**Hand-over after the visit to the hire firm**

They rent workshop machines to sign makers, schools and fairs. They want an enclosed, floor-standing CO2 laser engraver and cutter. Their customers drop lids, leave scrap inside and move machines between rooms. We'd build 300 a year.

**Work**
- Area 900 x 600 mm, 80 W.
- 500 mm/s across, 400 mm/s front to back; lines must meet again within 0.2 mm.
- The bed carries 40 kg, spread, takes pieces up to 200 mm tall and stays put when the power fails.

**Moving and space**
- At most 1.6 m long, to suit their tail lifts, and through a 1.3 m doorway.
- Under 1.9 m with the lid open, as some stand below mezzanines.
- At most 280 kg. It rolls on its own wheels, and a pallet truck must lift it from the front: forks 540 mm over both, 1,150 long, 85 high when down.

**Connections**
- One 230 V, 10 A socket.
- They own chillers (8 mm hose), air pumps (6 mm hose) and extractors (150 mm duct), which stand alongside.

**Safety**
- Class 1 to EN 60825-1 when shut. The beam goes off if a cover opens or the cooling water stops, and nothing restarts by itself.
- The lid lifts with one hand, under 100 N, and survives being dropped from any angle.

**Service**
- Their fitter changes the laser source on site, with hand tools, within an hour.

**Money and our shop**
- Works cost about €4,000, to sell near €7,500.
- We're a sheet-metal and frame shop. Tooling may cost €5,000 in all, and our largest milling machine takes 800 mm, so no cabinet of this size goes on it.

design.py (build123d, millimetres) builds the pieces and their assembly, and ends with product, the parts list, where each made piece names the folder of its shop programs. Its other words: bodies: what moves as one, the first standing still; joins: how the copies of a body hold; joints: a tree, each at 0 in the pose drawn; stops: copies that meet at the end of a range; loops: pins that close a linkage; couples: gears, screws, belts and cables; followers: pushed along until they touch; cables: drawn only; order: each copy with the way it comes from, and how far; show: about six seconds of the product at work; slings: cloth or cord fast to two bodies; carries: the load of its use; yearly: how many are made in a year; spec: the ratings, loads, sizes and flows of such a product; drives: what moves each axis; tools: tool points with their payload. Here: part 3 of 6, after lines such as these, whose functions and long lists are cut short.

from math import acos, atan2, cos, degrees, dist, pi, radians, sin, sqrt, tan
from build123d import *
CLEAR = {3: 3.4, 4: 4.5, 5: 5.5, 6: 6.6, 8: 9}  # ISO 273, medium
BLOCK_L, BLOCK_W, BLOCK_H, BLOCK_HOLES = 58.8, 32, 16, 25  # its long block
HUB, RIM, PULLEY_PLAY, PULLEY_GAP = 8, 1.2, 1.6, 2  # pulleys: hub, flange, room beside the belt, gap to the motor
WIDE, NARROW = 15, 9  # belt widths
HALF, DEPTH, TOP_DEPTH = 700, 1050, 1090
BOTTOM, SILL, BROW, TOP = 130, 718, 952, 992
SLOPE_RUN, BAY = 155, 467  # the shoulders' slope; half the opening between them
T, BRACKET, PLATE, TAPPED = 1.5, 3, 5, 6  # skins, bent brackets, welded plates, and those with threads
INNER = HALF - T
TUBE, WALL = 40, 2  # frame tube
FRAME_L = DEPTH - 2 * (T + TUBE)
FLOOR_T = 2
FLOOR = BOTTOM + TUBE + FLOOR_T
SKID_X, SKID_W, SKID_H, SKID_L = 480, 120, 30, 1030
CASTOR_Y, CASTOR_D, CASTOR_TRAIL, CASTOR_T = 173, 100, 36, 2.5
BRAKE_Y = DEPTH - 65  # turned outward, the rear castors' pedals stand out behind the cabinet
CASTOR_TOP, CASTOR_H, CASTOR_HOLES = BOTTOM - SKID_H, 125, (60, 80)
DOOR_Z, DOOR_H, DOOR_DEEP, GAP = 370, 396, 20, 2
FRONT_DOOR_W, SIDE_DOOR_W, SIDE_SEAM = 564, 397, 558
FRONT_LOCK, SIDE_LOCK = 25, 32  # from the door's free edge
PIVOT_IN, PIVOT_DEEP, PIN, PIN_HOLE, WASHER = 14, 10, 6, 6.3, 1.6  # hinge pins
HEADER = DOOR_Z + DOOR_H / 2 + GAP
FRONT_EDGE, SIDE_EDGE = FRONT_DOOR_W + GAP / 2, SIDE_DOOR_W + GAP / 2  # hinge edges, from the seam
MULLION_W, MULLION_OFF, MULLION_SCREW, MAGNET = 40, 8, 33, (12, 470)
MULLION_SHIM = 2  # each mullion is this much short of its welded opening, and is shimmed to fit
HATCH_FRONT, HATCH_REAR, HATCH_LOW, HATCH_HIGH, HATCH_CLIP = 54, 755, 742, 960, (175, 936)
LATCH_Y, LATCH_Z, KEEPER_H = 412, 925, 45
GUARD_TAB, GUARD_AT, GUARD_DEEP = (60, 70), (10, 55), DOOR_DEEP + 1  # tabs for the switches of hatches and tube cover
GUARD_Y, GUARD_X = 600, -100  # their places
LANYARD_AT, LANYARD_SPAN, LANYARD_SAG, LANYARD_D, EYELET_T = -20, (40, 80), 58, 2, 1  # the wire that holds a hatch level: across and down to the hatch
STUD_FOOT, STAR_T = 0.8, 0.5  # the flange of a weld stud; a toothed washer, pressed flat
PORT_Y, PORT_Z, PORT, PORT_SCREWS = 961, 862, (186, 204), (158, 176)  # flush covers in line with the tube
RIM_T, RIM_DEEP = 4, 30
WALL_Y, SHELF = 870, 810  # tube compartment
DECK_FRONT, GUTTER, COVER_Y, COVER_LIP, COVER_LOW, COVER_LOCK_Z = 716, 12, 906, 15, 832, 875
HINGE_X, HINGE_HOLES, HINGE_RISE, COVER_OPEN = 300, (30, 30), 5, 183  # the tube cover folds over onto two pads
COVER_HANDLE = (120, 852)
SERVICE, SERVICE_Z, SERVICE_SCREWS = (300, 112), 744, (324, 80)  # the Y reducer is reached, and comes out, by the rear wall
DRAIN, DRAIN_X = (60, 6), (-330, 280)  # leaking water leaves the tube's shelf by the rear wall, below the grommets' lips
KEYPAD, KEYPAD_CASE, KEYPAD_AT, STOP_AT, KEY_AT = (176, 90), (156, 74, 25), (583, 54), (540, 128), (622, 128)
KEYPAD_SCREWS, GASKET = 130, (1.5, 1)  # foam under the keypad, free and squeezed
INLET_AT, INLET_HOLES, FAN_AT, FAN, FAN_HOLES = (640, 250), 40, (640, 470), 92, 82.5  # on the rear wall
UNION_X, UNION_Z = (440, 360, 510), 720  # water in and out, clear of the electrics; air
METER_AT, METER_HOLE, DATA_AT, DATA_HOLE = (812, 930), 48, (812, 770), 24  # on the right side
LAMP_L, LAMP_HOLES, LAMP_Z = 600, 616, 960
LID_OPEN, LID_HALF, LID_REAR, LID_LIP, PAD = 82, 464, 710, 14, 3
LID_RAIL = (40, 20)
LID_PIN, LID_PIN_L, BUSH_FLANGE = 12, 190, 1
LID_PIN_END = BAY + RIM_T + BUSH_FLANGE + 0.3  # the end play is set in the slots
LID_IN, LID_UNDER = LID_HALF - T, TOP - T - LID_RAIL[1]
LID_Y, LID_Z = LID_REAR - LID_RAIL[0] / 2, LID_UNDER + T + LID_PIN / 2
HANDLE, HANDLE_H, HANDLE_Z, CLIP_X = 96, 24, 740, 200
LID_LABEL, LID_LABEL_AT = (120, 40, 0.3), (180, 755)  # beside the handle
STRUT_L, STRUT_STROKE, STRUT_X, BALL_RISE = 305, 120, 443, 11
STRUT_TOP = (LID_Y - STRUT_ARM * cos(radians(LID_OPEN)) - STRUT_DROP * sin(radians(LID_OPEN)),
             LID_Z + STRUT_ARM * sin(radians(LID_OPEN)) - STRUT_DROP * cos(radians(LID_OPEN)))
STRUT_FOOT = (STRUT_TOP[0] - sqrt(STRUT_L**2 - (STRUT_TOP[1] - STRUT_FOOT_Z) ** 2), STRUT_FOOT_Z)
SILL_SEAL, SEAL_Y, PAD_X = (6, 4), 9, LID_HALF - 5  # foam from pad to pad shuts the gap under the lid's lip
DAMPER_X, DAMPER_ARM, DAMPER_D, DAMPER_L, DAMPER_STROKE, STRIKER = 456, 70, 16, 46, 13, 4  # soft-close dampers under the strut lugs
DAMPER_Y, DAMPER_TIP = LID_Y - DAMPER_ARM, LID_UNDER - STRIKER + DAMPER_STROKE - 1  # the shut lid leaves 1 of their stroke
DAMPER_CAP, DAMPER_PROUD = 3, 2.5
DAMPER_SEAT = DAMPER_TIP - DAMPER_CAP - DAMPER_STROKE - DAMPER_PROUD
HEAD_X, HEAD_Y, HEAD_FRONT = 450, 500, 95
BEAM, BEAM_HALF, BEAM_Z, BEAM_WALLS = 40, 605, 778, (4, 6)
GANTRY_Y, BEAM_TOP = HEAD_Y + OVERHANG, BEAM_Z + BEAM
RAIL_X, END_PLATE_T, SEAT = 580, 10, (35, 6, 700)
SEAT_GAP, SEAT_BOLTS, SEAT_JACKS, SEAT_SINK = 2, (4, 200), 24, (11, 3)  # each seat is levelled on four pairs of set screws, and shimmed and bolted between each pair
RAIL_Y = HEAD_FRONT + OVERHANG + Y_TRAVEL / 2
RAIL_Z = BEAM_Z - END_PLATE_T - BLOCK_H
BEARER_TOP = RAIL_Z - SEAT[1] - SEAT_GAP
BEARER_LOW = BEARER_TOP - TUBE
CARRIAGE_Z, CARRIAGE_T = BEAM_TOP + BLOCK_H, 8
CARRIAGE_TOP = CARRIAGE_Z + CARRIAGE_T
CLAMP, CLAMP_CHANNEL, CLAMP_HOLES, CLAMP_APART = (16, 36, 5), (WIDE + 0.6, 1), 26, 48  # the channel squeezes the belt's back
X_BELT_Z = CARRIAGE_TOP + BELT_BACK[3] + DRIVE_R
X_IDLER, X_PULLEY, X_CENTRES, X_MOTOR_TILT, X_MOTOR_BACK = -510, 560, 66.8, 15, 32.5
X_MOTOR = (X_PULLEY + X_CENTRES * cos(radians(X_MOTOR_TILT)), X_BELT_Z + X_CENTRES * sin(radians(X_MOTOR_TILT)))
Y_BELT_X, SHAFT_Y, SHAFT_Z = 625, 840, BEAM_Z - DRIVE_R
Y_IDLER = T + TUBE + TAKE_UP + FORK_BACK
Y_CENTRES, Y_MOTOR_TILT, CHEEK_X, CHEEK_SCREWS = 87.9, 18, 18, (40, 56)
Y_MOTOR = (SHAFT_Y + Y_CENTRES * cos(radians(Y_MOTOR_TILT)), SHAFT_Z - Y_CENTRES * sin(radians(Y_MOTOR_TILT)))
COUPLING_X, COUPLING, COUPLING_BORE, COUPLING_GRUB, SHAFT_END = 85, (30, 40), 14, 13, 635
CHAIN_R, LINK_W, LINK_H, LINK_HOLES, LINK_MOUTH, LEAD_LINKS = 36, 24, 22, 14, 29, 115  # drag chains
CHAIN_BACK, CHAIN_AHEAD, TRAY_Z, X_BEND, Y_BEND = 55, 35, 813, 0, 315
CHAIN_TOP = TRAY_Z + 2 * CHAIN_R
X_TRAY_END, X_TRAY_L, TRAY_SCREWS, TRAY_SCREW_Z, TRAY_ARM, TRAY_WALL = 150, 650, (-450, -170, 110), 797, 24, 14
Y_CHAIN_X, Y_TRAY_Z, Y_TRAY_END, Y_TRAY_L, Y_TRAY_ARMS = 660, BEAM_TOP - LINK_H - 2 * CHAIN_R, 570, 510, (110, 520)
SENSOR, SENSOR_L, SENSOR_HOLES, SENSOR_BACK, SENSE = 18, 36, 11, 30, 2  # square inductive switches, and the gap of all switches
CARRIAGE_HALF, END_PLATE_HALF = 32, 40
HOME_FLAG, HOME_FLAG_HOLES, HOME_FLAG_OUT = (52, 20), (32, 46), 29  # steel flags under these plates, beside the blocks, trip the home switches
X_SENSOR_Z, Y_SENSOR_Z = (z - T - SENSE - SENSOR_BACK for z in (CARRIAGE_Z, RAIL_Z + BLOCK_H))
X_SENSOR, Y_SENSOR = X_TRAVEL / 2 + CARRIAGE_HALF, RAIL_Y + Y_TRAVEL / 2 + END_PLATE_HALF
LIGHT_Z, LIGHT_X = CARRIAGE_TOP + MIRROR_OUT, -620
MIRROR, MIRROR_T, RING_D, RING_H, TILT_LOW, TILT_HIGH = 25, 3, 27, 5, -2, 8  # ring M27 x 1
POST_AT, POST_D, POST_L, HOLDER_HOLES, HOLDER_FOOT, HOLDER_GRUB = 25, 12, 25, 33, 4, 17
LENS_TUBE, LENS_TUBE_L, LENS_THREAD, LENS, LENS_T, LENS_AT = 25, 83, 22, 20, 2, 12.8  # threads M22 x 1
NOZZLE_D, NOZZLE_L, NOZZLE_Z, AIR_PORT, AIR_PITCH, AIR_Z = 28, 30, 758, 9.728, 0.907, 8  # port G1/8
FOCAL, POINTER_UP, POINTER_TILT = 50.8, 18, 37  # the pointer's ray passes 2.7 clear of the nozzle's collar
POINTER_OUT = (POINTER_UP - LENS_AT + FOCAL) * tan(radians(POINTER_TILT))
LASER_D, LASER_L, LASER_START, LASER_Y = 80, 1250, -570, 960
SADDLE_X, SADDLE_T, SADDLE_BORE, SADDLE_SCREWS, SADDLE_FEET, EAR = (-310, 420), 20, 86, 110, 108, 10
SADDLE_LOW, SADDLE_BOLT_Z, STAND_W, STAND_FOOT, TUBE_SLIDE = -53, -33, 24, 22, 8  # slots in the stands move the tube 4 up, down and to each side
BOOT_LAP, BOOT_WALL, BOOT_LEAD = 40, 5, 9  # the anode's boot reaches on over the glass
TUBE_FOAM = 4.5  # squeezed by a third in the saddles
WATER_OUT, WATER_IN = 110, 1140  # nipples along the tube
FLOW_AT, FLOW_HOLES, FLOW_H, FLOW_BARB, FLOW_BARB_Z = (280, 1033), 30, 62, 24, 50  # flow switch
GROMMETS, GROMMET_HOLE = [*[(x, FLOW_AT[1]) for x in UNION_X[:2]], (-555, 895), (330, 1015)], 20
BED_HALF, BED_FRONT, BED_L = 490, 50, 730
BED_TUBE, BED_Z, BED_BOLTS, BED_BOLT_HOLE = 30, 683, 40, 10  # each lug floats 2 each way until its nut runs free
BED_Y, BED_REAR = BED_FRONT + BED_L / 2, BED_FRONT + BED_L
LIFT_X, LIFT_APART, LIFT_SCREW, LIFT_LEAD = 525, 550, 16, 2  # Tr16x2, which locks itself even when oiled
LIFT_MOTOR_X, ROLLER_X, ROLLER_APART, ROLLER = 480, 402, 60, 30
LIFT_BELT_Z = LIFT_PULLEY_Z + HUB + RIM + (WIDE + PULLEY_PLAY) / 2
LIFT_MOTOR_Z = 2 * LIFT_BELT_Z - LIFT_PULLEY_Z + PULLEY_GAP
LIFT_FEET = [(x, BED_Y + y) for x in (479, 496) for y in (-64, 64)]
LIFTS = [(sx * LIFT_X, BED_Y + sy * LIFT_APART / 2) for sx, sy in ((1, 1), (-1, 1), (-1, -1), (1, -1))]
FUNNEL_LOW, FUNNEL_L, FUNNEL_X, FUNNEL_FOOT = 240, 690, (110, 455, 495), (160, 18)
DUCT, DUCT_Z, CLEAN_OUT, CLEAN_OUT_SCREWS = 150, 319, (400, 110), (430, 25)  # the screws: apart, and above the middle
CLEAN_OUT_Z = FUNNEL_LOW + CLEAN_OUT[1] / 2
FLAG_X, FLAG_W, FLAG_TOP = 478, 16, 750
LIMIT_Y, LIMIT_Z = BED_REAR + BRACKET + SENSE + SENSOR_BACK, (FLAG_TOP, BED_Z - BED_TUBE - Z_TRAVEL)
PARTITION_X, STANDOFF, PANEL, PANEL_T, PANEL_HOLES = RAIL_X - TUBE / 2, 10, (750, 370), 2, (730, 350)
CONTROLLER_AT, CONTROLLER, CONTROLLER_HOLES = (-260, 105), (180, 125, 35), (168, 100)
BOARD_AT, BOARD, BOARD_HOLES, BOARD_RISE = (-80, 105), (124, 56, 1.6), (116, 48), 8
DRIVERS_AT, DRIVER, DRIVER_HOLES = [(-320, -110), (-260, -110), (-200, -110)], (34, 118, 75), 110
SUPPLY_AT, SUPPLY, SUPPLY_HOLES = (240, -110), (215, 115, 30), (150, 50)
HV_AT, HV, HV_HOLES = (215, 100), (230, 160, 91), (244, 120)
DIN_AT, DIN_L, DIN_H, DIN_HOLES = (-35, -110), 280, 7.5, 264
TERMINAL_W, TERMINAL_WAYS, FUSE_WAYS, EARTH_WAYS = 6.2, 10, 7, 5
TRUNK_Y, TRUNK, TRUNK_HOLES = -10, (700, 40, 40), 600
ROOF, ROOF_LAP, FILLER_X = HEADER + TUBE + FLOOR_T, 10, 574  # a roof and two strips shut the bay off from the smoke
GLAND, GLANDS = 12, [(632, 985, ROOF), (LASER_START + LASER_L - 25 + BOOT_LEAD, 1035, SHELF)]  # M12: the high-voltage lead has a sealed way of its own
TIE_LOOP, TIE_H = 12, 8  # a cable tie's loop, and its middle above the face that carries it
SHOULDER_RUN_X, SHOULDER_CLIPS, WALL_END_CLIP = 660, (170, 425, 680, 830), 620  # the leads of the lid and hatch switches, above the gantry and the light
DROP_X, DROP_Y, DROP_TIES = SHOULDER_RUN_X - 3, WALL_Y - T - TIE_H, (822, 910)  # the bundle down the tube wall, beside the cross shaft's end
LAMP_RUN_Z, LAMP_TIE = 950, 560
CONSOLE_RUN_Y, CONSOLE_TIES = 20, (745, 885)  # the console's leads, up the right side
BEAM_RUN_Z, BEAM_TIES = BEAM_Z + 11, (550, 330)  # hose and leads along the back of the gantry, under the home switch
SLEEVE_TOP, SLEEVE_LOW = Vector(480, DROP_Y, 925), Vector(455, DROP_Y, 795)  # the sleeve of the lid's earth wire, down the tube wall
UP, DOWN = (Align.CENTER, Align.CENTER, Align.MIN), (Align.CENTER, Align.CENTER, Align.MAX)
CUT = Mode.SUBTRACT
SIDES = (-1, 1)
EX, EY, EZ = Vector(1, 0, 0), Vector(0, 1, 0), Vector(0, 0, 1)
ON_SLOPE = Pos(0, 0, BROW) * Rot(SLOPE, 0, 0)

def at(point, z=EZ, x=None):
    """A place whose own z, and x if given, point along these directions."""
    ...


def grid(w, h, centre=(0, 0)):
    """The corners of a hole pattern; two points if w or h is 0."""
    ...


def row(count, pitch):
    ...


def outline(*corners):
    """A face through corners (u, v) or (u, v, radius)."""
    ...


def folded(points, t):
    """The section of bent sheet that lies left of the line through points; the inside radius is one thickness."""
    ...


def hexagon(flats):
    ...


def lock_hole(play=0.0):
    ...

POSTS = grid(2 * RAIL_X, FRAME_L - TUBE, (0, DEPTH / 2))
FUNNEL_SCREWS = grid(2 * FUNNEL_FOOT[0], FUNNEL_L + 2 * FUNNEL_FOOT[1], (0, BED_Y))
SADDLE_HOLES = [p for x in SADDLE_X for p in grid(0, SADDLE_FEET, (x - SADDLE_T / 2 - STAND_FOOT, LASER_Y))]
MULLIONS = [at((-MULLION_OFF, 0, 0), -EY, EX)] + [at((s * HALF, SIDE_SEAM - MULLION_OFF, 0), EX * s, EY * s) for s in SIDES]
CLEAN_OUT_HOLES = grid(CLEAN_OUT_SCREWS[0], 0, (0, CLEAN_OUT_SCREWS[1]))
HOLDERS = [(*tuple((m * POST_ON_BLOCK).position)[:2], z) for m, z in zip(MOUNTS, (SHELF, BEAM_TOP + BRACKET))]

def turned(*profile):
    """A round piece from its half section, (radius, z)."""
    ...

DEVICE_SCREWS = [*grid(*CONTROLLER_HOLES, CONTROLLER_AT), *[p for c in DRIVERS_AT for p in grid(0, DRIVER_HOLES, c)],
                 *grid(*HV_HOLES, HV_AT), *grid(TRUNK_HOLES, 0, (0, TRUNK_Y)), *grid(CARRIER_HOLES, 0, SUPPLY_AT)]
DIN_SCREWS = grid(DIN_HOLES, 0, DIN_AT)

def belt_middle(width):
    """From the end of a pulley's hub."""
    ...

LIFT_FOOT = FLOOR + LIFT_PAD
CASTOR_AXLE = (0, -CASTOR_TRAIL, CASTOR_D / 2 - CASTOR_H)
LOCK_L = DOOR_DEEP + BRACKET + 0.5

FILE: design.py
def make_latch_barrel():
    with BuildPart() as barrel:
        with BuildSketch():
            RectangleRounded(28, 84, 3)
        extrude(amount=3)
        with Locations((0, 0, 1)):
            Box(19, 62, 2, align=UP, mode=CUT)  # finger recess
        extrude(lock_hole(0.2), -LOCK_L)
        CounterBoreHole(11.1 / 2, 13.1 / 2, 2)
    return barrel.part


def make_lock_plug():
    with BuildPart() as plug:
        add(turned((0, 2.5), (6.5, 2.5), (6.5, -1.95), (5.5, -1.95), (5.5, -LOCK_L - 0.1), (0, -LOCK_L - 0.1)))
        with Locations((0, 0, -LOCK_L - 0.1)):
            Box(7, 7, 2, align=DOWN)
        Box(8, 1.6, 20, mode=CUT)  # keyway
    return plug.part


def make_lock_cam():
    """Without the screw that holds it on the plug's square."""
    with BuildPart() as cam:
        extrude(Pos(0, 0, -LOCK_L - 0.1) * outline((-8, -8, 6), (40, -8, 4), (40, 8, 4), (-8, 8, 6)), -2)
        Box(7, 7, 3 * LOCK_L, mode=CUT)
    return cam.part


def make_door_magnet():
    return turned((0, -8), (2, -8), (2, 0), (8, 0), (8, DOOR_DEEP - T), (0, DOOR_DEEP - T))


def hinge_leaf(side, knuckles):
    """The pin runs along x through the origin."""
    with BuildPart() as leaf:
        with Locations((0, side * 13.5, -HINGE_RISE)):
            Box(50, 18, 2, align=UP)
        for x, length in knuckles:
            with Locations(at((x, 0, 0), EX)):
                Cylinder(HINGE_RISE - 0.5, length)
            with Locations((x, side * 3, 0.5 - HINGE_RISE)):
                Box(length, 6, 1.5, align=UP)
        with Locations(*grid(HINGE_HOLES[0], 0, (0, side * HINGE_HOLES[1] / 2))):
            Hole(CLEAR[4] / 2)
    return leaf.part


def make_fixed_leaf():
    with BuildPart() as leaf:
        add(hinge_leaf(-1, [(-17.5, 15), (17.5, 15)]))
        with Locations(Plane.YZ):
            Cylinder(2, 50)
    return leaf.part


def make_moving_leaf():
    with BuildPart() as leaf:
        add(hinge_leaf(1, [(0, 19.6)]))
        with Locations(Plane.YZ):
            Hole(2.05)
    return leaf.part


def make_handle():
    with BuildPart() as handle:
        with BuildLine(Plane.XZ):
            FilletPolyline((-HANDLE / 2, 0), (-HANDLE / 2, HANDLE_H), (HANDLE / 2, HANDLE_H), (HANDLE / 2, 0), radius=9)
        with BuildSketch(), Locations((-HANDLE / 2, 0)):
            Circle(8 / 2)
        sweep()
        with Locations(*grid(HANDLE, 0)):
            Hole(4 / 2, 10)
    return handle.part


def make_lid_clip():
    with BuildPart() as clip:
        extrude(Plane.YZ * outline((-11, 0), (11, 0), (11, 16), (8, 16), (9, 2), (-9, 2), (-8, 16), (-11, 16)), 4, both=True)
        Hole(CLEAR[3] / 2)
    return clip.part


PAD_TIP = 4.2


def make_lid_pad():
    return turned((0, 0), (5, 0), (PAD_TIP, -PAD), (0, -PAD))


def make_lid_label():
    """It says to hold the lid until it stays up."""
    with BuildPart() as label:
        Box(*LID_LABEL, align=UP)
    return label.part


def make_sill_seal():
    with BuildPart() as strip:
        Box(2 * (PAD_X - 5), *SILL_SEAL, align=UP)
    return strip.part


def make_lid_bush():
    bore, seat = LID_PIN / 2 + 0.05, LID_PIN / 2 + 1.02  # 0.04 tight in the rim's reamed hole
    return turned((bore, -RIM_T), (seat, -RIM_T), (seat, 0), (10, 0), (10, BUSH_FLANGE), (bore, BUSH_FLANGE))


def make_ball_stud():
    with BuildPart() as stud:
        extrude(hexagon(8), 4)
        Cylinder(2.2, BALL_RISE, align=UP)
        Cylinder(6 / 2, 8, align=DOWN)
        with Locations((0, 0, BALL_RISE)):
            Sphere(4)
    return stud.part


def ball_socket():
    """Round a ball at the origin whose stud comes from -x; the shank points to +z."""
    with BuildPart() as socket:
        with Locations(at((-2.5, 0, 0), EX)):
            Cylinder(6.5, 8.5, align=UP)
        with Locations((1.5, 0, 0)):
            Box(8, 8, 15, align=UP)
        Sphere(4.05, rotation=(0, 90, 0), mode=CUT)
    return socket.part


STRUT_BODY = 15 + 3 + 6 + STRUT_STROKE  # from the tube's ball to its rod guide


def make_strut_tube():
    with BuildPart() as tube:
        add(ball_socket())
        add(turned((0, 15), (7.5, 15, 2), (7.5, STRUT_BODY + 16, 1.5), (3.05, STRUT_BODY + 16), (3.05, STRUT_BODY), (6.5, STRUT_BODY), (6.5, 18), (0, 18)))
    return tube.part


def make_strut_rod():
    piston = STRUT_L - STRUT_BODY
    with BuildPart() as rod:
        add(ball_socket())
        add(turned((0, 15), (3, 15), (3, piston), (6.45, piston), (6.45, piston + 6), (0, piston + 6)))
    return rod.part


DAMPER_GUIDE, DAMPER_PISTON = 12, 6


def make_damper_body():
    """Its mouth lies on z = 0; without the oil and the spring that returns the rod."""
    r, floor = DAMPER_D / 2, -DAMPER_GUIDE - DAMPER_PISTON - DAMPER_STROKE
    return turned((2.05, 0), (r, 0), (r, -DAMPER_L), (0, -DAMPER_L), (0, floor), (5.55, floor), (5.55, -DAMPER_GUIDE), (2.05, -DAMPER_GUIDE))


def make_damper_rod():
    low, top = -DAMPER_GUIDE - DAMPER_PISTON, DAMPER_STROKE + DAMPER_CAP
    return turned((0, low), (5.5, low), (5.5, -DAMPER_GUIDE), (2, -DAMPER_GUIDE), (2, DAMPER_STROKE), (5, DAMPER_STROKE), (5, top, 1), (0, top))


def make_lanyard():
    """As it hangs in the shut hatch: one eyelet lies on z = 0, the other under the flange of the hatch's stud."""
    across, down = LANYARD_SPAN
    far, low, r = GUARD_DEEP - T - STUD_FOOT, -down - LANYARD_SAG, LANYARD_D / 2 + 0.6
    with BuildPart() as wire:
        with BuildLine():
            FilletPolyline((0, -8, r), (0, low, r), (across, low, far - r), (across, -down - 8, far - r), radius=18)
        with BuildSketch(Plane((0, -8, r), z_dir=-EY)):
            Circle(LANYARD_D / 2)
        sweep()
        for eye in (Location(), Pos(across, -down, far) * Rot(0, 180, 0)):
            with BuildSketch(Plane(eye)):
                with Locations((0, -4)):
                    SlotCenterToCenter(8, 9, rotation=90)
                Circle(4.3 / 2, mode=CUT)
            extrude(amount=EYELET_T)
            with Locations(eye * Pos(0, -10)):
                Box(2 * r, 8, 2 * r, align=UP)  # ferrule
    return wire.part


def make_weld_stud():
    """Stands on its flange."""
    return turned((0, 0), (2.75, 0), (2.75, STUD_FOOT), (2, STUD_FOOT), (2, 10), (0, 10))


def make_gland():
    with BuildPart() as gland:
        add(turned((0, -8), (GLAND / 2, -8), (GLAND / 2, 0), (7, 0), (7, 19, 3), (0, 19)))
        extrude(hexagon(15), 4)
        Hole(6 / 2)
    return gland.part


def make_grommet(sheet):
    r = GROMMET_HOLE / 2
    return turned((7, 2), (r + 3, 2), (r + 3, 0), (r, 0), (r, -sheet), (r + 1.5, -sheet), (r, -sheet - 2), (7, -sheet - 2))


def make_water_union():
    with BuildPart() as union:
        add(turned((0, 24), (4, 24), (5, 19), (4, 19), (4, 4), (7, 4), (7, -9), (4, -9), (4, -15), (5, -15), (4, -19), (0, -19)))
        extrude(hexagon(19), 5)
        Hole(3)
    return union.part


def make_air_union():
    with BuildPart() as union:
        add(turned((0, 10), (6, 10), (6, 4), (7, 4), (7, -15), (6, -15), (6, -19), (0, -19)))
        extrude(hexagon(19), 5)
        Hole(3)
    return union.part


# ---------------------------------------------------------------- bought: tube and optics
def make_laser_tube():
    """Along z from the output end: gas jacket, water jacket and discharge bore; the water nipples point to +x."""
    r, end = LASER_D / 2, LASER_L - 25
    with BuildPart() as tube:
        add(turned((5, 25), (17, 25), (r, 80), (r, end - 55), (17, end), (5, end)))
        add(turned((15, 40), (r - 2, 82), (r - 2, end - 57), (15, end - 15)), mode=CUT)
        add(turned((7, 35), (13, 35), (13, end - 10), (7, end - 10)), mode=CUT)
        with Locations(*[at((12, 0, z), EX) for z in (WATER_OUT, WATER_IN)]):
            Cylinder(4.5, r + 4, align=UP)
            with Locations((0, 0, r + 4)):
                Cone(5.3, 4.5, 4, align=DOWN)  # the bead behind which the hose is tied
            Cylinder(3, r + 4, align=UP, mode=CUT)
    return tube.part


def make_electrode():
    return turned((5, 0), (17, 0), (17, 18), (12, 18), (12, 25), (5, 25))


def make_anode_boot():
    """Bedded in silicone sealant on the anode and on the glass cone; the lead comes in from -y."""
    r, mouth = 17 + BOOT_WALL, 17 + BOOT_LAP * (LASER_D / 2 - 17) / 55
    with BuildPart() as boot:
        add(turned((17, 0), (mouth, -BOOT_LAP), (mouth + BOOT_WALL, -BOOT_LAP), (r, 0), (r, 25 + BOOT_WALL, 4), (0, 25 + BOOT_WALL), (0, 25), (17, 25)))
        with Locations(at((0, 0, BOOT_LEAD), -EY)):
            Cylinder(3, r, align=UP, mode=CUT)
    return boot.part


def make_tube_pad():
    r = LASER_D / 2 + TUBE_FOAM
    return turned((LASER_D / 2, -SADDLE_T / 2), (r, -SADDLE_T / 2), (r, SADDLE_T / 2), (LASER_D / 2, SADDLE_T / 2))


def make_mirror():
    return turned((0, 0), (MIRROR / 2, 0), (MIRROR / 2, MIRROR_T), (0, MIRROR_T))


def make_lens():
    with BuildPart() as lens:
        with BuildSketch(Plane.XZ):
            with BuildLine():
                Polyline((0, LENS_T + 0.5), (0, 0), (LENS / 2, 0), (LENS / 2, LENS_T), (8.4, LENS_T))
                TangentArc((0, LENS_T + 0.5), (8.4, LENS_T), tangent=(1, 0))
            make_face()
        revolve(axis=Axis.Z)
    return lens.part


def make_air_elbow():
    """Screwed in along -z; the hose is pushed in from +x."""
    with BuildPart() as elbow:
        Cylinder(AIR_PORT / 2, 5, align=DOWN)
        extrude(hexagon(12), 5)
        Cylinder(5.5, 21, align=UP)
        with Locations(at((-6, 0, 15), EX)):
            Cylinder(6.2, 26, align=UP)
        with Locations(at((-2, 0, 15), EX)):
            Cylinder(3, 22, align=UP, mode=CUT)
        Hole(2, 15)
    return elbow.part


DIODE = Pos(-POINTER_OUT, 0, 0) * Rot(0, -POINTER_TILT, 0)


def make_pointer():
    """A ring round the lens tube, with the diode aimed at the focus."""
    with BuildPart() as pointer:
        Cylinder(LENS_TUBE / 2 + 4, 8)
        with Locations((-POINTER_OUT / 2, 0, 0)):
            Box(POINTER_OUT, 8, 8)
        with Locations(DIODE):
            Cylinder(6, 30)
        Hole(LENS_TUBE / 2)
        with Locations(Plane.XZ):
            Cylinder(4 / 2, LENS_TUBE, align=UP, mode=CUT)
    return pointer.part


# ---------------------------------------------------------------- bought: electrics
def make_sensor():
    """Screwed down at the origin; it looks along +y."""
    with BuildPart() as sensor:
        with Locations((0, SENSOR_BACK - SENSOR_L / 2, 0)):
            Box(SENSOR, SENSOR_L, SENSOR - 1, align=UP)
        with Locations(*grid(SENSOR_HOLES, 0)):
            Hole(CLEAR[3] / 2)
    return sensor.part


LID_SENSOR_PROUD, GUARD_PROUD = BAY - LID_HALF - SENSE, GUARD_DEEP - T - SENSE


def make_round_sensor(proud):
    with BuildPart() as sensor:
        Cylinder(12 / 2, 45, align=UP)
        extrude(Pos(0, 0, proud + RIM_T) * hexagon(17), 4)
    return sensor.part


def make_flow_switch():
    with BuildPart() as switch:
        Box(20, 44, 2, align=UP)
        Box(20, 20, FLOW_H, align=UP)
        with Locations(at((0, 0, FLOW_BARB_Z), EX)):
            Cylinder(4.5, 2 * FLOW_BARB)
            Hole(3)
        with Locations(*grid(0, FLOW_HOLES)):
            Hole(CLEAR[4] / 2)
    return switch.part


def make_work_light():
    with BuildPart() as lamp:
        Box(LAMP_L, 22, 18, align=UP)
        fillet(lamp.edges().filter_by(Axis.X).group_by(Axis.Z)[-1], 8)
        Box(LAMP_L + 30, 16, 2, align=UP)
        with Locations(*grid(LAMP_HOLES, 0)):
            Hole(CLEAR[3] / 2)
    return lamp.part


DISPLAY, DISPLAY_AT = (72, 46), (-38, 10)


def make_keypad():
    with BuildPart() as keypad:
        with BuildSketch():
            RectangleRounded(*KEYPAD, 6)
        extrude(amount=5)
        chamfer(keypad.edges().group_by(Axis.Z)[-1], 1.5)
        Box(*KEYPAD_CASE, align=DOWN)
        with Locations((*DISPLAY_AT, 4)):
            Box(*DISPLAY, 1, align=UP, mode=CUT)
        with BuildSketch(Plane.XY.offset(5)):  # membrane keys
            with Locations((44, 0)), GridLocations(22, 18, 3, 4):
                RectangleRounded(17, 12, 2)
            with Locations((DISPLAY_AT[0], -27)), GridLocations(19, 0, 4, 1):
                RectangleRounded(15, 12, 2)
        extrude(amount=0.6)
        with Locations((0, 0, -KEYPAD_CASE[2])), Locations(*grid(KEYPAD_SCREWS, 0)):
            Hole(4 / 2, 10)
    return keypad.part


def make_display():
    with BuildPart() as glass:
        Box(*DISPLAY, 1, align=UP)
    return glass.part


def make_keypad_gasket():
    with BuildPart() as gasket:
        with BuildSketch():
            RectangleRounded(KEYPAD[0] - 2, KEYPAD[1] - 2, 5)
            Rectangle(KEYPAD_CASE[0] + 2, KEYPAD_CASE[1] + 2, mode=CUT)
        extrude(amount=GASKET[0])
    return gasket.part


def make_keypad_clamp():
    """Screwed to the keypad's back, its leg bears under the shoulder."""
    reach = (KEYPAD_CASE[0] - KEYPAD_SCREWS) / 2 + 7
    with BuildPart() as clamp:
        extrude(Plane.XZ * folded([(-8, -FLOOR_T), (reach, -FLOOR_T), (reach, KEYPAD_CASE[2] - T - GASKET[1])], FLOOR_T), 15, both=True)
        Hole(CLEAR[4] / 2)
    return clamp.part


def make_switch_body():
    return turned((0, -14), (11, -14), (11, 0), (14.75, 0), (14.75, 9), (13, 11), (6.05, 11), (6.05, 4), (8.05, 4), (8.05, -4), (0, -4))


def make_stop_head():
    return turned((0, 1), (8, 1), (8, 4), (6, 4), (6, 16), (20, 16), (20, 28, 7), (0, 28))


def make_switch_key():
    with BuildPart() as key:
        add(turned((0, -3.95), (8, -3.95), (8, 3.95), (6, 3.95), (6, 13), (0, 13)))
        extrude(Plane.XZ * outline((-4, 13), (4, 13), (10, 19, 3), (10, 30, 5), (-10, 30, 5), (-10, 19, 3)), 1, both=True)
    return key.part


def make_contact_block():
    """With its fixing ring, which bears under the panel at z = 0."""
    with BuildPart() as block:
        Cylinder(29 / 2, 14, align=DOWN)
        with Locations((0, 0, -14)):
            Box(30, 36, 28, align=DOWN)
        Hole(22 / 2, 14)
    return block.part


def make_meter():
    with BuildPart() as meter:
        with BuildSketch():
            RectangleRounded(64, 56, 3)
        extrude(amount=11)
        with Locations((0, 7, 10)):
            Box(56, 34, 1, align=UP, mode=CUT)
        Cylinder(METER_HOLE / 2, 20, align=DOWN)
    return meter.part


def make_data_socket():
    with BuildPart() as socket:
        Cylinder(30 / 2, 3, align=UP)
        Cylinder(DATA_HOLE / 2, 20, align=DOWN)
        Box(12, 11, 20, mode=CUT)
    return socket.part


def make_mains_inlet():
    with BuildPart() as inlet:
        with BuildSketch():
            RectangleRounded(50, 58, 5)
        extrude(amount=2)
        Box(27.5, 47.5, 28, align=DOWN)
        with Locations((0, -11, 2)):
            Box(24, 17, 16, align=DOWN, mode=CUT)  # IEC 60320 C14
        with Locations((0, 14, 2)):
            Box(19, 12, 4, align=UP)  # rocker
        with Locations(*grid(INLET_HOLES, 0)):
            Hole(CLEAR[3] / 2)
    return inlet.part


def make_fan():
    """Frame and impeller as one piece."""
    with BuildPart() as fan:
        with BuildSketch():
            RectangleRounded(FAN, FAN, 5)
            Circle(FAN / 2 - 2, mode=CUT)
            Circle(17)
            with Locations(*grid(FAN_HOLES, FAN_HOLES)):
                Circle(CLEAR[4] / 2, mode=CUT)
        extrude(amount=25)
        Box(FAN - 2, 5, 3, align=UP)
        Box(5, FAN - 2, 3, align=UP)
        with Locations((0, 0, 14)), PolarLocations(28, 7):
            Box(27, 20, 1.2, rotation=(45, 0, 0))
    return fan.part


def device(size, foot, holes):
    """A case on a foot 2 thick with holes for M4 screws."""
    with BuildPart() as case:
        Box(*foot, 2, align=UP)
        Box(*size, align=UP)
        with Locations(*holes):
            Hole(CLEAR[4] / 2)
    return case.part


def make_controller():
    w, h, high = CONTROLLER
    with BuildPart() as case:
        add(device((w - 24, h - 24, high), (w, h), grid(*CONTROLLER_HOLES)))
        with GridLocations(37, h - 14, 4, 2):
            Box(31, 10, 20, align=UP)  # keyed terminal plugs
    return case.part


def make_driver():
    w, h, high = DRIVER
    with BuildPart() as case:
        add(device((w, h - 18, high - 10), (w, h), grid(0, DRIVER_HOLES)))
        with Locations((w / 2, 0, 6)), GridLocations(0, 10, 1, 9):
            Box(16, 6, high, align=UP, mode=CUT)  # fins
        with Locations(*grid(0, 44, (-6, 0))):
            Box(10, 32, high, align=UP)  # keyed plugs: signals, and supply with motor
    return case.part


def make_power_supply():
    w, h, high = SUPPLY
    with BuildPart() as case:
        Box(w, h, high, align=UP)
        with Locations((-w / 2, 0, 18)):
            Box(34, h, high, align=UP, mode=CUT)
        with Locations((8 - w / 2, 0, 18)), GridLocations(0, 9.5, 1, 10):
            Box(14, 1.5, 8, align=UP)  # barriers between the terminals
        with Locations((45, 0, high)), GridLocations(8, 0, 7, 1):
            Box(4, 55, 4, mode=CUT)  # fan outlet
        with Locations(*grid(*SUPPLY_HOLES)):
            Hole(4 / 2, 5.5)
    return case.part


def make_laser_supply():
    w, h, high = HV
    with BuildPart() as case:
        add(device(HV, (w + 28, h), grid(*HV_HOLES)))
        with Locations((0, 0, high)), GridLocations(12, 0, 12, 1):
            Box(5, 90, 4, mode=CUT)  # vents
        with Locations((-w / 2, 0, 30)):
            Box(20, 76, 14)  # keyed plugs: mains and control
        with Locations(at((w / 2, 30, 60), EX)):
            Cylinder(8, 14, align=UP)  # high-voltage outlet
    return case.part


def make_din_rail():
    half = [(13.5, 0), (13.5, DIN_H - 1), (17.5, DIN_H - 1), (17.5, DIN_H), (12.5, DIN_H), (12.5, 1)]  # EN 60715, 35 x 7.5
    with BuildPart() as rail:
        extrude(Plane.YZ * outline(*half, *[(-y, z) for y, z in half[::-1]]), DIN_L / 2, both=True)
        with Locations(*grid(DIN_HOLES, 0)):
            Hole(CLEAR[4] / 2)
    return rail.part


def din_device(width, length, shoulder, high, poles):
    """Hooks behind both lips of the rail."""
    half = [(17.5, DIN_H), (17.5, DIN_H - 1), (16.9, DIN_H - 1), (17.5, 3), (length / 2, 3), (length / 2, shoulder), (length / 4, shoulder), (length / 4, high)]
    with BuildPart() as case:
        extrude(Plane.YZ * outline(*half, *[(-y, z) for y, z in half[::-1]]), width / 2, both=True)
        with Locations((0, 0, shoulder)), GridLocations(width / poles, 0.75 * length, poles, 2):
            Hole(2.2, 5)  # terminal screws
    return case.part


def make_breaker():
    return din_device(36, 80, 52, 74, 2)


def make_contactor():
    return din_device(45, 76, 62, 86, 4)


def make_terminals(ways):
    return din_device(ways * TERMINAL_W, 44, 38, 46, ways)


def make_fuse_terminals():
    return din_device(FUSE_WAYS * TERMINAL_W, 60, 38, 66, FUSE_WAYS)


def make_trunking():
    """Without its clip-on cover."""
    length, w, high = TRUNK
    with BuildPart() as duct:
        Box(length, w, high, align=UP)
        with Locations((0, 0, 2)):
            Box(length, w - 3, high, align=UP, mode=CUT)
        with Locations((0, 0, 10)), GridLocations(20, 0, 35, 1):
            Box(10, w, high, align=UP, mode=CUT)
        with Locations(*grid(TRUNK_HOLES, 0)):
            Hole(CLEAR[4] / 2)
    return duct.part


def make_earth_tag():
    with BuildPart() as tag:
        with BuildSketch():
            with Locations((5, 0)):
                SlotCenterToCenter(10, 9)
            Circle(4.3 / 2, mode=CUT)
        extrude(amount=1)
    return tag.part


TAB_H, CLIP_H = 11, 5  # the tip of an earth tab and the middle of a cable clip, above their face


def make_earth_tab():
    with BuildPart() as tab:
        Cylinder(4, 1, align=UP)
        Box(6.3, 0.8, TAB_H, align=UP)  # DIN 46244 blade
    return tab.part


def make_cable_clip():
    """The cable runs along x."""
    with BuildPart() as clip:
        Box(19, 19, 2, align=UP)
        Box(8, 9, CLIP_H + 4.5, align=UP)
        with Locations((0, 0, CLIP_H)):
            Box(8, 6, 6, mode=CUT)
            Box(8, 2, 6, align=UP, mode=CUT)
    return clip.part


def make_cable_tie():
    """On its mount; the bundle runs along x."""
    with BuildPart() as tie:
        Box(19, 19, TIE_H - TIE_LOOP / 2, align=UP)
        with BuildSketch(Plane.YZ), Locations((0, TIE_H)):
            RectangleRounded(TIE_LOOP + 2, TIE_LOOP + 2, 3)
            RectangleRounded(TIE_LOOP, TIE_LOOP, 2, mode=CUT)
        extrude(amount=3.6 / 2, both=True)
    return tie.part


# ---------------------------------------------------------------- where each copy stands
def on(place, points, z=0.0, over=False):
    """Places at points of a face; over turns them upside down."""
    return [place * Pos(x, y, z) * Rot(180 * over, 0, 0) for x, y in points]


def grub(place, z, tip):
    """An M4 x 4 set screw that comes in along -x, its tip so far from the axis."""
    return place * at((tip + 4, 0, z), EX)


HERE = Location()
LID = Pos(0, LID_Y, LID_Z) * Rot(-LID_OPEN, 0, 0) * Pos(0, -LID_Y, -LID_Z)
LEVELS = (BOTTOM + TUBE / 2, HEADER + TUBE / 2)
LID_RAIL_Z, LID_RAIL_X = LID_UNDER + LID_RAIL[1] / 2, LID_IN - LID_RAIL[0] / 2
DOORS = [  # joint, copy, hinge edge, outward, toward the seam
    ("front door", "Front door-1", Vector(-FRONT_EDGE, 0, DOOR_Z), -EY, EX),
    ("front lock door", "Front lock door-1", Vector(FRONT_EDGE, 0, DOOR_Z), -EY, -EX),
    ("left door", "Side door-1", Vector(-HALF, SIDE_SEAM - SIDE_EDGE, DOOR_Z), -EX, EY),
    ("left lock door", "Side lock door-1", Vector(-HALF, SIDE_SEAM + SIDE_EDGE, DOOR_Z), -EX, -EY),
    ("right door", "Side door-2", Vector(HALF, SIDE_SEAM - SIDE_EDGE, DOOR_Z), EX, EY),
    ("right lock door", "Side lock door-2", Vector(HALF, SIDE_SEAM + SIDE_EDGE, DOOR_Z), EX, -EY)]
LEAVES = [at(edge, out, way) for _, _, edge, out, way in DOORS]
PIVOTS = [tuple(edge + way * PIVOT_IN - out * PIVOT_DEEP)[:2] for _, _, edge, out, way in DOORS]
HATCH_ENDS = [at((s * (HALF - PIVOT_DEEP), y, HATCH_LOW + PIVOT_IN), EY * e, EX * s) for s in SIDES for y, e in zip((HATCH_FRONT, HATCH_REAR), SIDES)]
LOCKS = [LEAVES[1] * Pos(FRONT_DOOR_W - FRONT_LOCK, 0), *[LEAVES[k] * Pos(SIDE_DOOR_W - SIDE_LOCK, 0) for k in (3, 5)],
         at((0, TOP_DEPTH, COVER_LOCK_Z), EY, -EZ), *[at((s * HALF, LATCH_Y, LATCH_Z), EX * s, EZ) for s in SIDES]]
PORTS = [at((s * INNER, PORT_Y, PORT_Z), EX * s, EY) for s in SIDES]
HINGES = [Pos(s * HINGE_X, COVER_Y, TOP + HINGE_RISE) for s in SIDES]
DECK_HOLES, COVER_HOLES = ([q for p in HINGES for q in on(p, grid(HINGE_HOLES[0], 0, (0, s * HINGE_HOLES[1] / 2)), -HINGE_RISE)] for s in SIDES)
COVER_PAD_Y = COVER_Y + PAD_TIP + (HINGE_RISE + (PAD - HINGE_RISE) * cos(radians(COVER_OPEN))) / sin(radians(COVER_OPEN))
CASTORS = on(HERE, [(s * SKID_X, y) for s in SIDES for y in (CASTOR_Y, BRAKE_Y)], CASTOR_TOP)
BALLS = [(s, Vector(s * STRUT_X, *STRUT_TOP), Vector(s * STRUT_X, *STRUT_FOOT)) for s in SIDES]
SCREW_AXES = [at((x, y, 0), EZ, (x, 0, 0)) for x, y in LIFTS]
LIFT_SEATS = [p * Pos(0, 0, z) for z in (LIFT_FOOT, BEARER_LOW) for p in SCREW_AXES]
SHAFT_SEATS = [at((s * x, SHAFT_Y, SHAFT_Z), EX * s * way, EZ) for x, way in ((CHEEK_X + BRACKET, 1), (RAIL_X + TUBE / 2, -1)) for s in SIDES]
HOUSINGS = [p * Rot(0, 0, 90) for p in LIFT_SEATS + SHAFT_SEATS]
MOTORS = [at((X_MOTOR[0], GANTRY_Y + X_MOTOR_BACK, X_MOTOR[1]), -EY, EX), at((CHEEK_X + BRACKET, *Y_MOTOR), -EX, -EY), at((LIFT_MOTOR_X, BED_Y, LIFT_MOTOR_Z), -EZ, -EX)]
MOTOR_L = (56, 76, 112)  # X, Y, lift
Y_SHORT_BELT = CHEEK_X + BRACKET - PULLEY_GAP - belt_middle(NARROW)

REDUCER_PULLEY = at((Y_SHORT_BELT - belt_middle(NARROW), SHAFT_Y, SHAFT_Z), EX, EZ)
Y_PULLEYS = [at((s * (Y_BELT_X - belt_middle(WIDE)), SHAFT_Y, SHAFT_Z), EX * s, EZ) for s in SIDES]
COUPLINGS = [at((s * COUPLING_X, SHAFT_Y, SHAFT_Z), EX * s, EZ) for s in SIDES]
RAILS = [*[Pos(s * RAIL_X, RAIL_Y, RAIL_Z) * Rot(0, 0, 90) for s in SIDES], Pos(0, GANTRY_Y, BEAM_TOP)]
BLOCKS = [*[Pos(s * RAIL_X, GANTRY_Y, RAIL_Z) * Rot(0, 0, 90) for s in SIDES], Pos(HEAD_X, GANTRY_Y, BEAM_TOP)]
FORKS = [*[Pos(s * Y_BELT_X, Y_IDLER, SHAFT_Z) * Rot(0, 0, 90) for s in SIDES], Pos(X_IDLER, GANTRY_Y, X_BELT_Z)]
CLAMPS = [c for p in (*[Pos(s * Y_BELT_X, GANTRY_Y, BEAM_Z) * Rot(0, 0, 90) for s in SIDES], Pos(HEAD_X, GANTRY_Y, CARRIAGE_TOP)) for c in on(p, grid(CLAMP_APART, 0))]
ROLLERS = on(HERE, grid(0, ROLLER_APART, (ROLLER_X, BED_Y)), LIFT_BELT_Z)
CHAIN_Y = GANTRY_Y + CHAIN_BACK
CHAIN_ENDS = [at((Y_CHAIN_X, Y_TRAY_END, Y_TRAY_Z), EZ, -EY), at((Y_CHAIN_X, GANTRY_Y, BEAM_TOP), -EZ, -EY),
              at((X_TRAY_END, CHAIN_Y, TRAY_Z), EZ, -EX), at((HEAD_X + CHAIN_AHEAD, CHAIN_Y, CHAIN_TOP), EZ, -EX)]
BENDS = [at((x, y, z + LINK_H / 2 + CHAIN_R), EZ, way) for x, y, z, way in ((Y_CHAIN_X, Y_BEND, Y_TRAY_Z, -EY), (X_BEND, CHAIN_Y, TRAY_Z, -EX))]
SENSORS = [at((X_SENSOR, GANTRY_Y + BEAM / 2, X_SENSOR_Z), EY, -EX), at((PARTITION_X, Y_SENSOR, Y_SENSOR_Z), -EX, -EY),
           *[at((FLAG_X + SENSOR / 2, LIMIT_Y, z), -EX, -EZ) for z in LIMIT_Z]]
SLEEVE, NOZZLE = Pos(HEAD_X, HEAD_Y, CARRIAGE_Z), Pos(HEAD_X, HEAD_Y, NOZZLE_Z)
POINTER, ELBOW = NOZZLE * Pos(0, 0, POINTER_UP), NOZZLE * at((NOZZLE_D / 2, 0, -AIR_Z), EX, EZ)
LASER = at((LASER_START, LASER_Y, LIGHT_Z), EX, EZ)
SADDLES = [at((x, LASER_Y, LIGHT_Z), EX, EY) for x in SADDLE_X]
STANDS = [Pos(x + STAND_FOOT, y, SHELF) for x, y in SADDLE_HOLES]
SADDLE_BOLTS = [q for p in SADDLES for q in on(p, grid(SADDLE_FEET, 0, (0, SADDLE_BOLT_Z)), -SADDLE_T / 2 - BRACKET, True)]
SADDLE_NUTS = [q for p in SADDLES for q in on(p, grid(SADDLE_FEET, 0, (0, SADDLE_BOLT_Z)), SADDLE_T / 2)]
ON_HOLDERS = [Pos(*p) * Rot(0, 0, turn) for p, turn in zip(HOLDERS, (-90, 0))]
HOLDER_SEATS = [on(p, grid(HOLDER_HOLES, 0)) for p in ON_HOLDERS]
SEAT_STATIONS = [[p * Pos(x, 0) for x in row(*SEAT_BOLTS)] for p in RAILS[:2]]
HOME_FLAGS = [BLOCKS[k] * Pos(edge, HOME_FLAG_OUT, BLOCK_H) for k, edge in ((1, END_PLATE_HALF), (2, CARRIAGE_HALF))]
DAMPERS = [at((s * DAMPER_X, DAMPER_Y, DAMPER_SEAT), EZ, EX * s) for s in SIDES]
GUARDS = [*[at((s * (HALF - GUARD_DEEP), GUARD_Y, TOP - T), EX * s, -EY * s) for s in SIDES], at((GUARD_X, TOP_DEPTH - GUARD_DEEP, SHELF), EY, -EX)]
LANYARDS = [p * Pos(LANYARD_AT, GUARD_AT[1]) * Rot(0, 0, 180) for p in GUARDS[:2]]
STUDS = [*[p * at((LANYARD_SPAN[0], -LANYARD_SPAN[1], GUARD_DEEP - T), -EZ) for p in LANYARDS], at((670, 620, BOTTOM + TUBE), EZ, EY)]  # on the hatches; the frame's earth
ON_SERVICE = at((0, TOP_DEPTH, SERVICE_Z), EY, -EX)
HANDLES = [LID * at((0, 0, HANDLE_Z), -EY, EX), at((COVER_HANDLE[0], TOP_DEPTH, COVER_HANDLE[1]), EY, EX)]
ON_PANEL = at((PARTITION_X + STANDOFF + PANEL_T, SIDE_SEAM, DOOR_Z), EX, EY)
ON_KEYPAD, ON_STOP, ON_KEY = ON_SLOPE * Pos(*KEYPAD_AT, GASKET[1]), *on(ON_SLOPE, (STOP_AT, KEY_AT))
INLET, ON_FAN = at((INLET_AT[0], DEPTH, INLET_AT[1]), EY, -EX), at((FAN_AT[0], DEPTH - T, FAN_AT[1]), -EY, EX)
UNIONS = [at((x, TOP_DEPTH, UNION_Z), EY) for x in UNION_X]
METER, DATA = at((HALF, *METER_AT), EX, EY), at((HALF, *DATA_AT), EX, EY)
LAMP, FLOW = at((0, WALL_Y - T, LAMP_Z), -EY, EX), Pos(*FLOW_AT, SHELF)
CLEAN = at((0, BED_Y - FUNNEL_L / 2 - FLOOR_T, CLEAN_OUT_Z), -EY, EX)
CLIPS = on(LID, grid(2 * CLIP_X, 0, (0, LID_Y)), LID_UNDER, True)
LID_PINS = [LID * at((s * LID_PIN_END, LID_Y, LID_Z), EX * s, -EZ) for s in SIDES]
MAGNETS = [m * Pos(s * MAGNET[0], MAGNET[1], -DOOR_DEEP) for m, s in zip(MULLIONS, (-1, 1, -1))]
LUG_HOLES = [on(p, grid(0, BED_BOLTS, (BED_HALF - BED_TUBE / 2 - LIFT_X, 0)), BED_Z) for p in SCREW_AXES]
CASTOR_SEATS = [q * Rot(0, 0, 90) for p in CASTORS for q in on(p, grid(*CASTOR_HOLES), over=True)]
FOOT_TUBES, HEAD_TUBES = ("Long tube-1", "Side tube-1", "Side tube-2"), ("Long tube-3", "Side tube-3", "Side tube-4")  # of each pair of doors
RIVETED = {  # no thread is cut in thin sheet or tube: by size, what carries rivet nuts, and where
    3: {"Bearer-4": on(SENSORS[1], grid(SENSOR_HOLES, 0)), "Tube wall-1": on(LAMP, grid(LAMP_HOLES, 0)), "Lid rear rail-1": CLIPS,
        "Electronics plate-1": on(ON_PANEL, grid(*BOARD_HOLES, BOARD_AT))},
    4: {"Deck-1": DECK_HOLES, "Tube cover-1": COVER_HOLES, "Tube shelf-1": [*HOLDER_SEATS[0], *on(FLOW, grid(0, FLOW_HOLES))],
        "X idler bracket-1": HOLDER_SEATS[1], "Rear panel-1": on(ON_SERVICE, grid(*SERVICE_SCREWS)), "Funnel front-1": on(CLEAN, CLEAN_OUT_HOLES),
        "Electronics plate-1": on(ON_PANEL, DEVICE_SCREWS + DIN_SCREWS)},
    5: {**{tube: [m * at((0, z, -MULLION_SCREW), way)] for tubes, z, way in ((FOOT_TUBES, BOTTOM + TUBE, EY), (HEAD_TUBES, HEADER, -EY)) for tube, m in zip(tubes, MULLIONS)},
        "Cross tube-1": [Pos(s * x, SHAFT_Y, BEARER_LOW) for s in SIDES for x in CHEEK_SCREWS], "Floor-1": on(HERE, FUNNEL_SCREWS + LIFT_FEET, FLOOR),
        "Partition-1": on(ON_PANEL, grid(*PANEL_HOLES), -PANEL_T - STANDOFF), "Tube shelf-1": on(HERE, SADDLE_HOLES, SHELF),
        **{f"Bearer-{k}": [p * Pos(0, 0, BEARER_TOP - RAIL_Z) for p in stations] for k, stations in enumerate(SEAT_STATIONS, 3)}},
    6: {"Bed side tube-1": LUG_HOLES[1] + LUG_HOLES[2], "Bed side tube-2": LUG_HOLES[0] + LUG_HOLES[3]},
    8: {"Skid-1": CASTOR_SEATS[:8], "Skid-2": CASTOR_SEATS[8:]},
}
STRAPS = [  # earth straps: the leaf; the cabinet's copy and its tab; the leaf's copy and its tab; the slack
    *[(name, HEAD_TUBES[k // 2], at(edge + way * 45 - out * 30 + EZ * (HEADER - DOOR_Z), -EZ), copy, at(edge + way * 45 - out * T + EZ * 90, -out), way * 40)
      for k, (name, copy, edge, out, way) in enumerate(DOORS)],
    *[(f"{hand.lower()} hatch", f"Lower side-{k}", at((s * INNER, 640, 690), -EX * s), f"{hand} hatch-1", at((s * INNER, 700, 780), -EX * s), EY * -45)
      for hand, k, s in (("Left", 1, -1), ("Right", 2, 1))],
    ("tube cover", "Deck-1", at((120, 888, TOP - T), -EZ), "Tube cover-1", at((220, 930, TOP - T), -EZ), EZ * -25)]
LID_TAB = LID * at((440, LID_Y, LID_UNDER), -EZ)
WALL_RUN_Z, SHELF_RUN_Y, LOOM_Z = 935, 880, BEARER_LOW - 24  # cables along the tube wall, under the shelf and under the bearers
CLIPPED = {  # what carries cable clips, and where
    "Tube wall-1": [at((x, WALL_Y - T, WALL_RUN_Z), -EY, EX) for x in (-WALL_END_CLIP, *row(4, 290), WALL_END_CLIP)],
    "Tube shelf-1": [at((x, SHELF_RUN_Y, SHELF - BRACKET), -EZ, EX) for x in row(6, 240)[1:]],
    **{f"{hand} shoulder-1": [at((s * SHOULDER_RUN_X, y, TOP - T), -EZ, EY) for y in SHOULDER_CLIPS] for hand, s in zip(("Left", "Right"), SIDES)},
    "Cross tube-1": [at((x, SHAFT_Y + TUBE / 2, LOOM_Z), EY, EX) for x in (160, 400)],
}
TIED = {  # what carries cable ties, and where
    "Tube wall-1": [*[at((DROP_X, WALL_Y - T, z), -EY, EZ) for z in DROP_TIES], at((LAMP_TIE, WALL_Y - T, LAMP_RUN_Z), -EY, EX),
                    *[at(SLEEVE_TOP + (SLEEVE_LOW - SLEEVE_TOP) * share + EY * TIE_H, -EY, SLEEVE_LOW - SLEEVE_TOP) for share in (0.35, 0.75)]],
    "Right upper side-1": [at((INNER, CONSOLE_RUN_Y, z), -EX, EZ) for z in CONSOLE_TIES],
    "Gantry beam-1": [at((x, GANTRY_Y + BEAM / 2, BEAM_RUN_Z), EY, EX) for x in BEAM_TIES],
}

AT = {
    "Long tube": [Pos(0, y, z) * Rot(0, 0, turn) for z in LEVELS for y, turn in ((T + TUBE / 2, 0), (DEPTH - T - TUBE / 2, 180))],
    "Side tube": [at((s * (INNER - TUBE / 2), DEPTH / 2, z), EZ * s, EY) for z in LEVELS for s in SIDES],
    "Bearer": [Pos(s * x, DEPTH / 2, z + TUBE / 2) for x, z in ((LIFT_X, BOTTOM), (RAIL_X, BEARER_LOW)) for s in SIDES],
    "Post": on(HERE, POSTS, BOTTOM),
    "Cross tube": [Pos(0, SHAFT_Y, BEARER_LOW - TUBE / 2)],
    "Skid": on(HERE, grid(2 * SKID_X, 0, (0, DEPTH / 2)), BOTTOM - SKID_H / 2),
    "Rail seat": RAILS[:2],
    "Seat bolt": [p * Pos(0, 0, -SEAT_SINK[1]) for side in SEAT_STATIONS for p in side],
    "Seat jack": [q for side in SEAT_STATIONS for p in side for q in on(p, grid(0, SEAT_JACKS))],
    "Seat shim": [p * Pos(0, 0, BEARER_TOP - RAIL_Z) for side in SEAT_STATIONS for p in side],
    "Idler plate": [at((0, T + TUBE - PLATE / 2, 0), -EY * s, EX * s) for s in SIDES],
    "Shaft plate": [at((s * (RAIL_X + (TUBE + TAPPED) / 2), SHAFT_Y, SHAFT_Z), EX, EY) for s in SIDES],
    "Lift pad": on(HERE, LIFTS, BOTTOM + TUBE),
    "Lift plate": LIFT_SEATS[4:],
    "Limit strip": [Pos(FLAG_X + SENSOR / 2, 0, 0)],
    "Floor": [Pos(0, 0, FLOOR)],
    "Front panel": [HERE],
    "Lower side": on(HERE, grid(2 * HALF - T, 0)),
    "Left upper side": [Pos(T / 2 - HALF, 0, 0)],
    "Right upper side": [Pos(HALF - T / 2, 0, 0)],
    "Left shoulder": [Pos(-INNER, 0, 0)],
    "Right shoulder": [Pos(BAY, 0, 0)],
    "Shoulder rim": on(HERE, grid(2 * BAY + RIM_T, 0)),
    "Strut boss": [at((s * BAY, *STRUT_FOOT), -EX * s) for s in SIDES],
    "Damper lug": DAMPERS,
    "Guard tab": GUARDS,
    "Rear panel": [HERE],
    "Drain hood": on(HERE, [(x, TOP_DEPTH) for x in DRAIN_X], SHELF),
    "Left rear wing": [Pos(-INNER, 0, 0)],
    "Right rear wing": [Pos(BAY, 0, 0)],
    "Deck": [HERE],
    "Tube wall": [Pos(0, WALL_Y, 0)],
    "Tube shelf": [Pos(0, 0, SHELF)],
    "Partition": [Pos(PARTITION_X, 0, 0)],
    "Bay roof": [Pos(0, 0, ROOF)],
    "Bay filler": on(HERE, grid(0, FRAME_L + TUBE, (FILLER_X, DEPTH / 2)), BOTTOM + TUBE),
    "Y chain tray": CHAIN_ENDS[:1],
    "Tray bracket": [*[at((INNER, y, Y_TRAY_Z), EZ, EY) for y in Y_TRAY_ARMS], *[Pos(x, GANTRY_Y + BEAM / 2, TRAY_Z) for x in TRAY_SCREWS]],
    "Port strip": [p * Rot(0, 0, turn) * Pos(0, PORT_SCREWS[1] / 2) for p in PORTS for turn in (0, 180)],
    "Hatch lug": [p * Pos(0, 0, GAP + PLATE / 2) for p in HATCH_ENDS],
    "Keeper": [at((0, TOP_DEPTH - DOOR_DEEP, SHELF), EY, -EX), *[at((s * (HALF - DOOR_DEEP), LATCH_Y, TOP - T), EX * s, -EY * s) for s in SIDES]],
    "Exhaust duct": [at((0, TOP_DEPTH, DUCT_Z), EY)],
    "Rivet nut M3": sum(RIVETED[3].values(), []),
    "Rivet nut M4": sum(RIVETED[4].values(), []),
    "Rivet nut M5": sum(RIVETED[5].values(), []),
    "Rivet nut M6": sum(RIVETED[6].values(), []),
    "Rivet nut M8": sum(RIVETED[8].values(), []),
    "Weld stud": STUDS,
    "Earth tab": [*[strap[2] for strap in STRAPS], *[strap[4] for strap in STRAPS], LID_TAB],
    "Cable clip": sum(CLIPPED.values(), []),
    "Cable tie": sum(TIED.values(), []),
    "Castor plate": CASTORS[::2],
    "Castor fork": CASTORS[::2],
    "Castor wheel": [p * at(CASTOR_AXLE, EX) for p in CASTORS[::2]],
    "Brake castor plate": CASTORS[1::2],
    "Brake castor fork": CASTORS[1::2],
    "Brake castor wheel": [p * at(CASTOR_AXLE, EX) for p in CASTORS[1::2]],
    "Castor screw": [p * Pos(0, 0, CASTOR_T) for p in CASTOR_SEATS],
    "Port cover": PORTS,
    "Port screw": [q for p in PORTS for q in on(p, grid(*PORT_SCREWS), T)],
    "Service cover": [ON_SERVICE],
    "Service screw": on(ON_SERVICE, grid(*SERVICE_SCREWS), T),

    "Front door": LEAVES[:1],
    "Front lock door": LEAVES[1:2],
    "Side door": LEAVES[2::2],
    "Side lock door": LEAVES[3::2],
    "Door tongue": [p * Pos(width, 0, -DOOR_DEEP) for p, width in zip(LEAVES[::2], (FRONT_DOOR_W, SIDE_DOOR_W, SIDE_DOOR_W))],
    "Door pin": [*on(HERE, PIVOTS, BOTTOM), *on(HERE, PIVOTS, HEADER + TUBE, True)],
    # the washer over each door is chosen to fit its welded opening, from 0.5 to 3 thick
    "Door washer": [*on(HERE, PIVOTS, BOTTOM + TUBE + 0.2), *on(HERE, PIVOTS, HEADER - 0.2, True), *[p * Pos(0, 0, 0.1) for p in HATCH_ENDS]],
    "Mullion": MULLIONS,
    "Mullion screw": [m * at((0, z, -MULLION_SCREW), way) for m in MULLIONS for z, way in ((BOTTOM + TUBE + BRACKET, EY), (HEADER - MULLION_SHIM - BRACKET, -EY))],
    "Mullion shim": [m * at((0, HEADER, -MULLION_SCREW), -EY) for m in MULLIONS],
    "Door magnet": MAGNETS,
    "Magnet nut": [p * at((0, 0, -BRACKET), -EZ) for p in MAGNETS],
    "Left hatch": [at((-HALF, 0, 0), -EX, -EY)],
    "Right hatch": [at((HALF, 0, 0), EX, EY)],
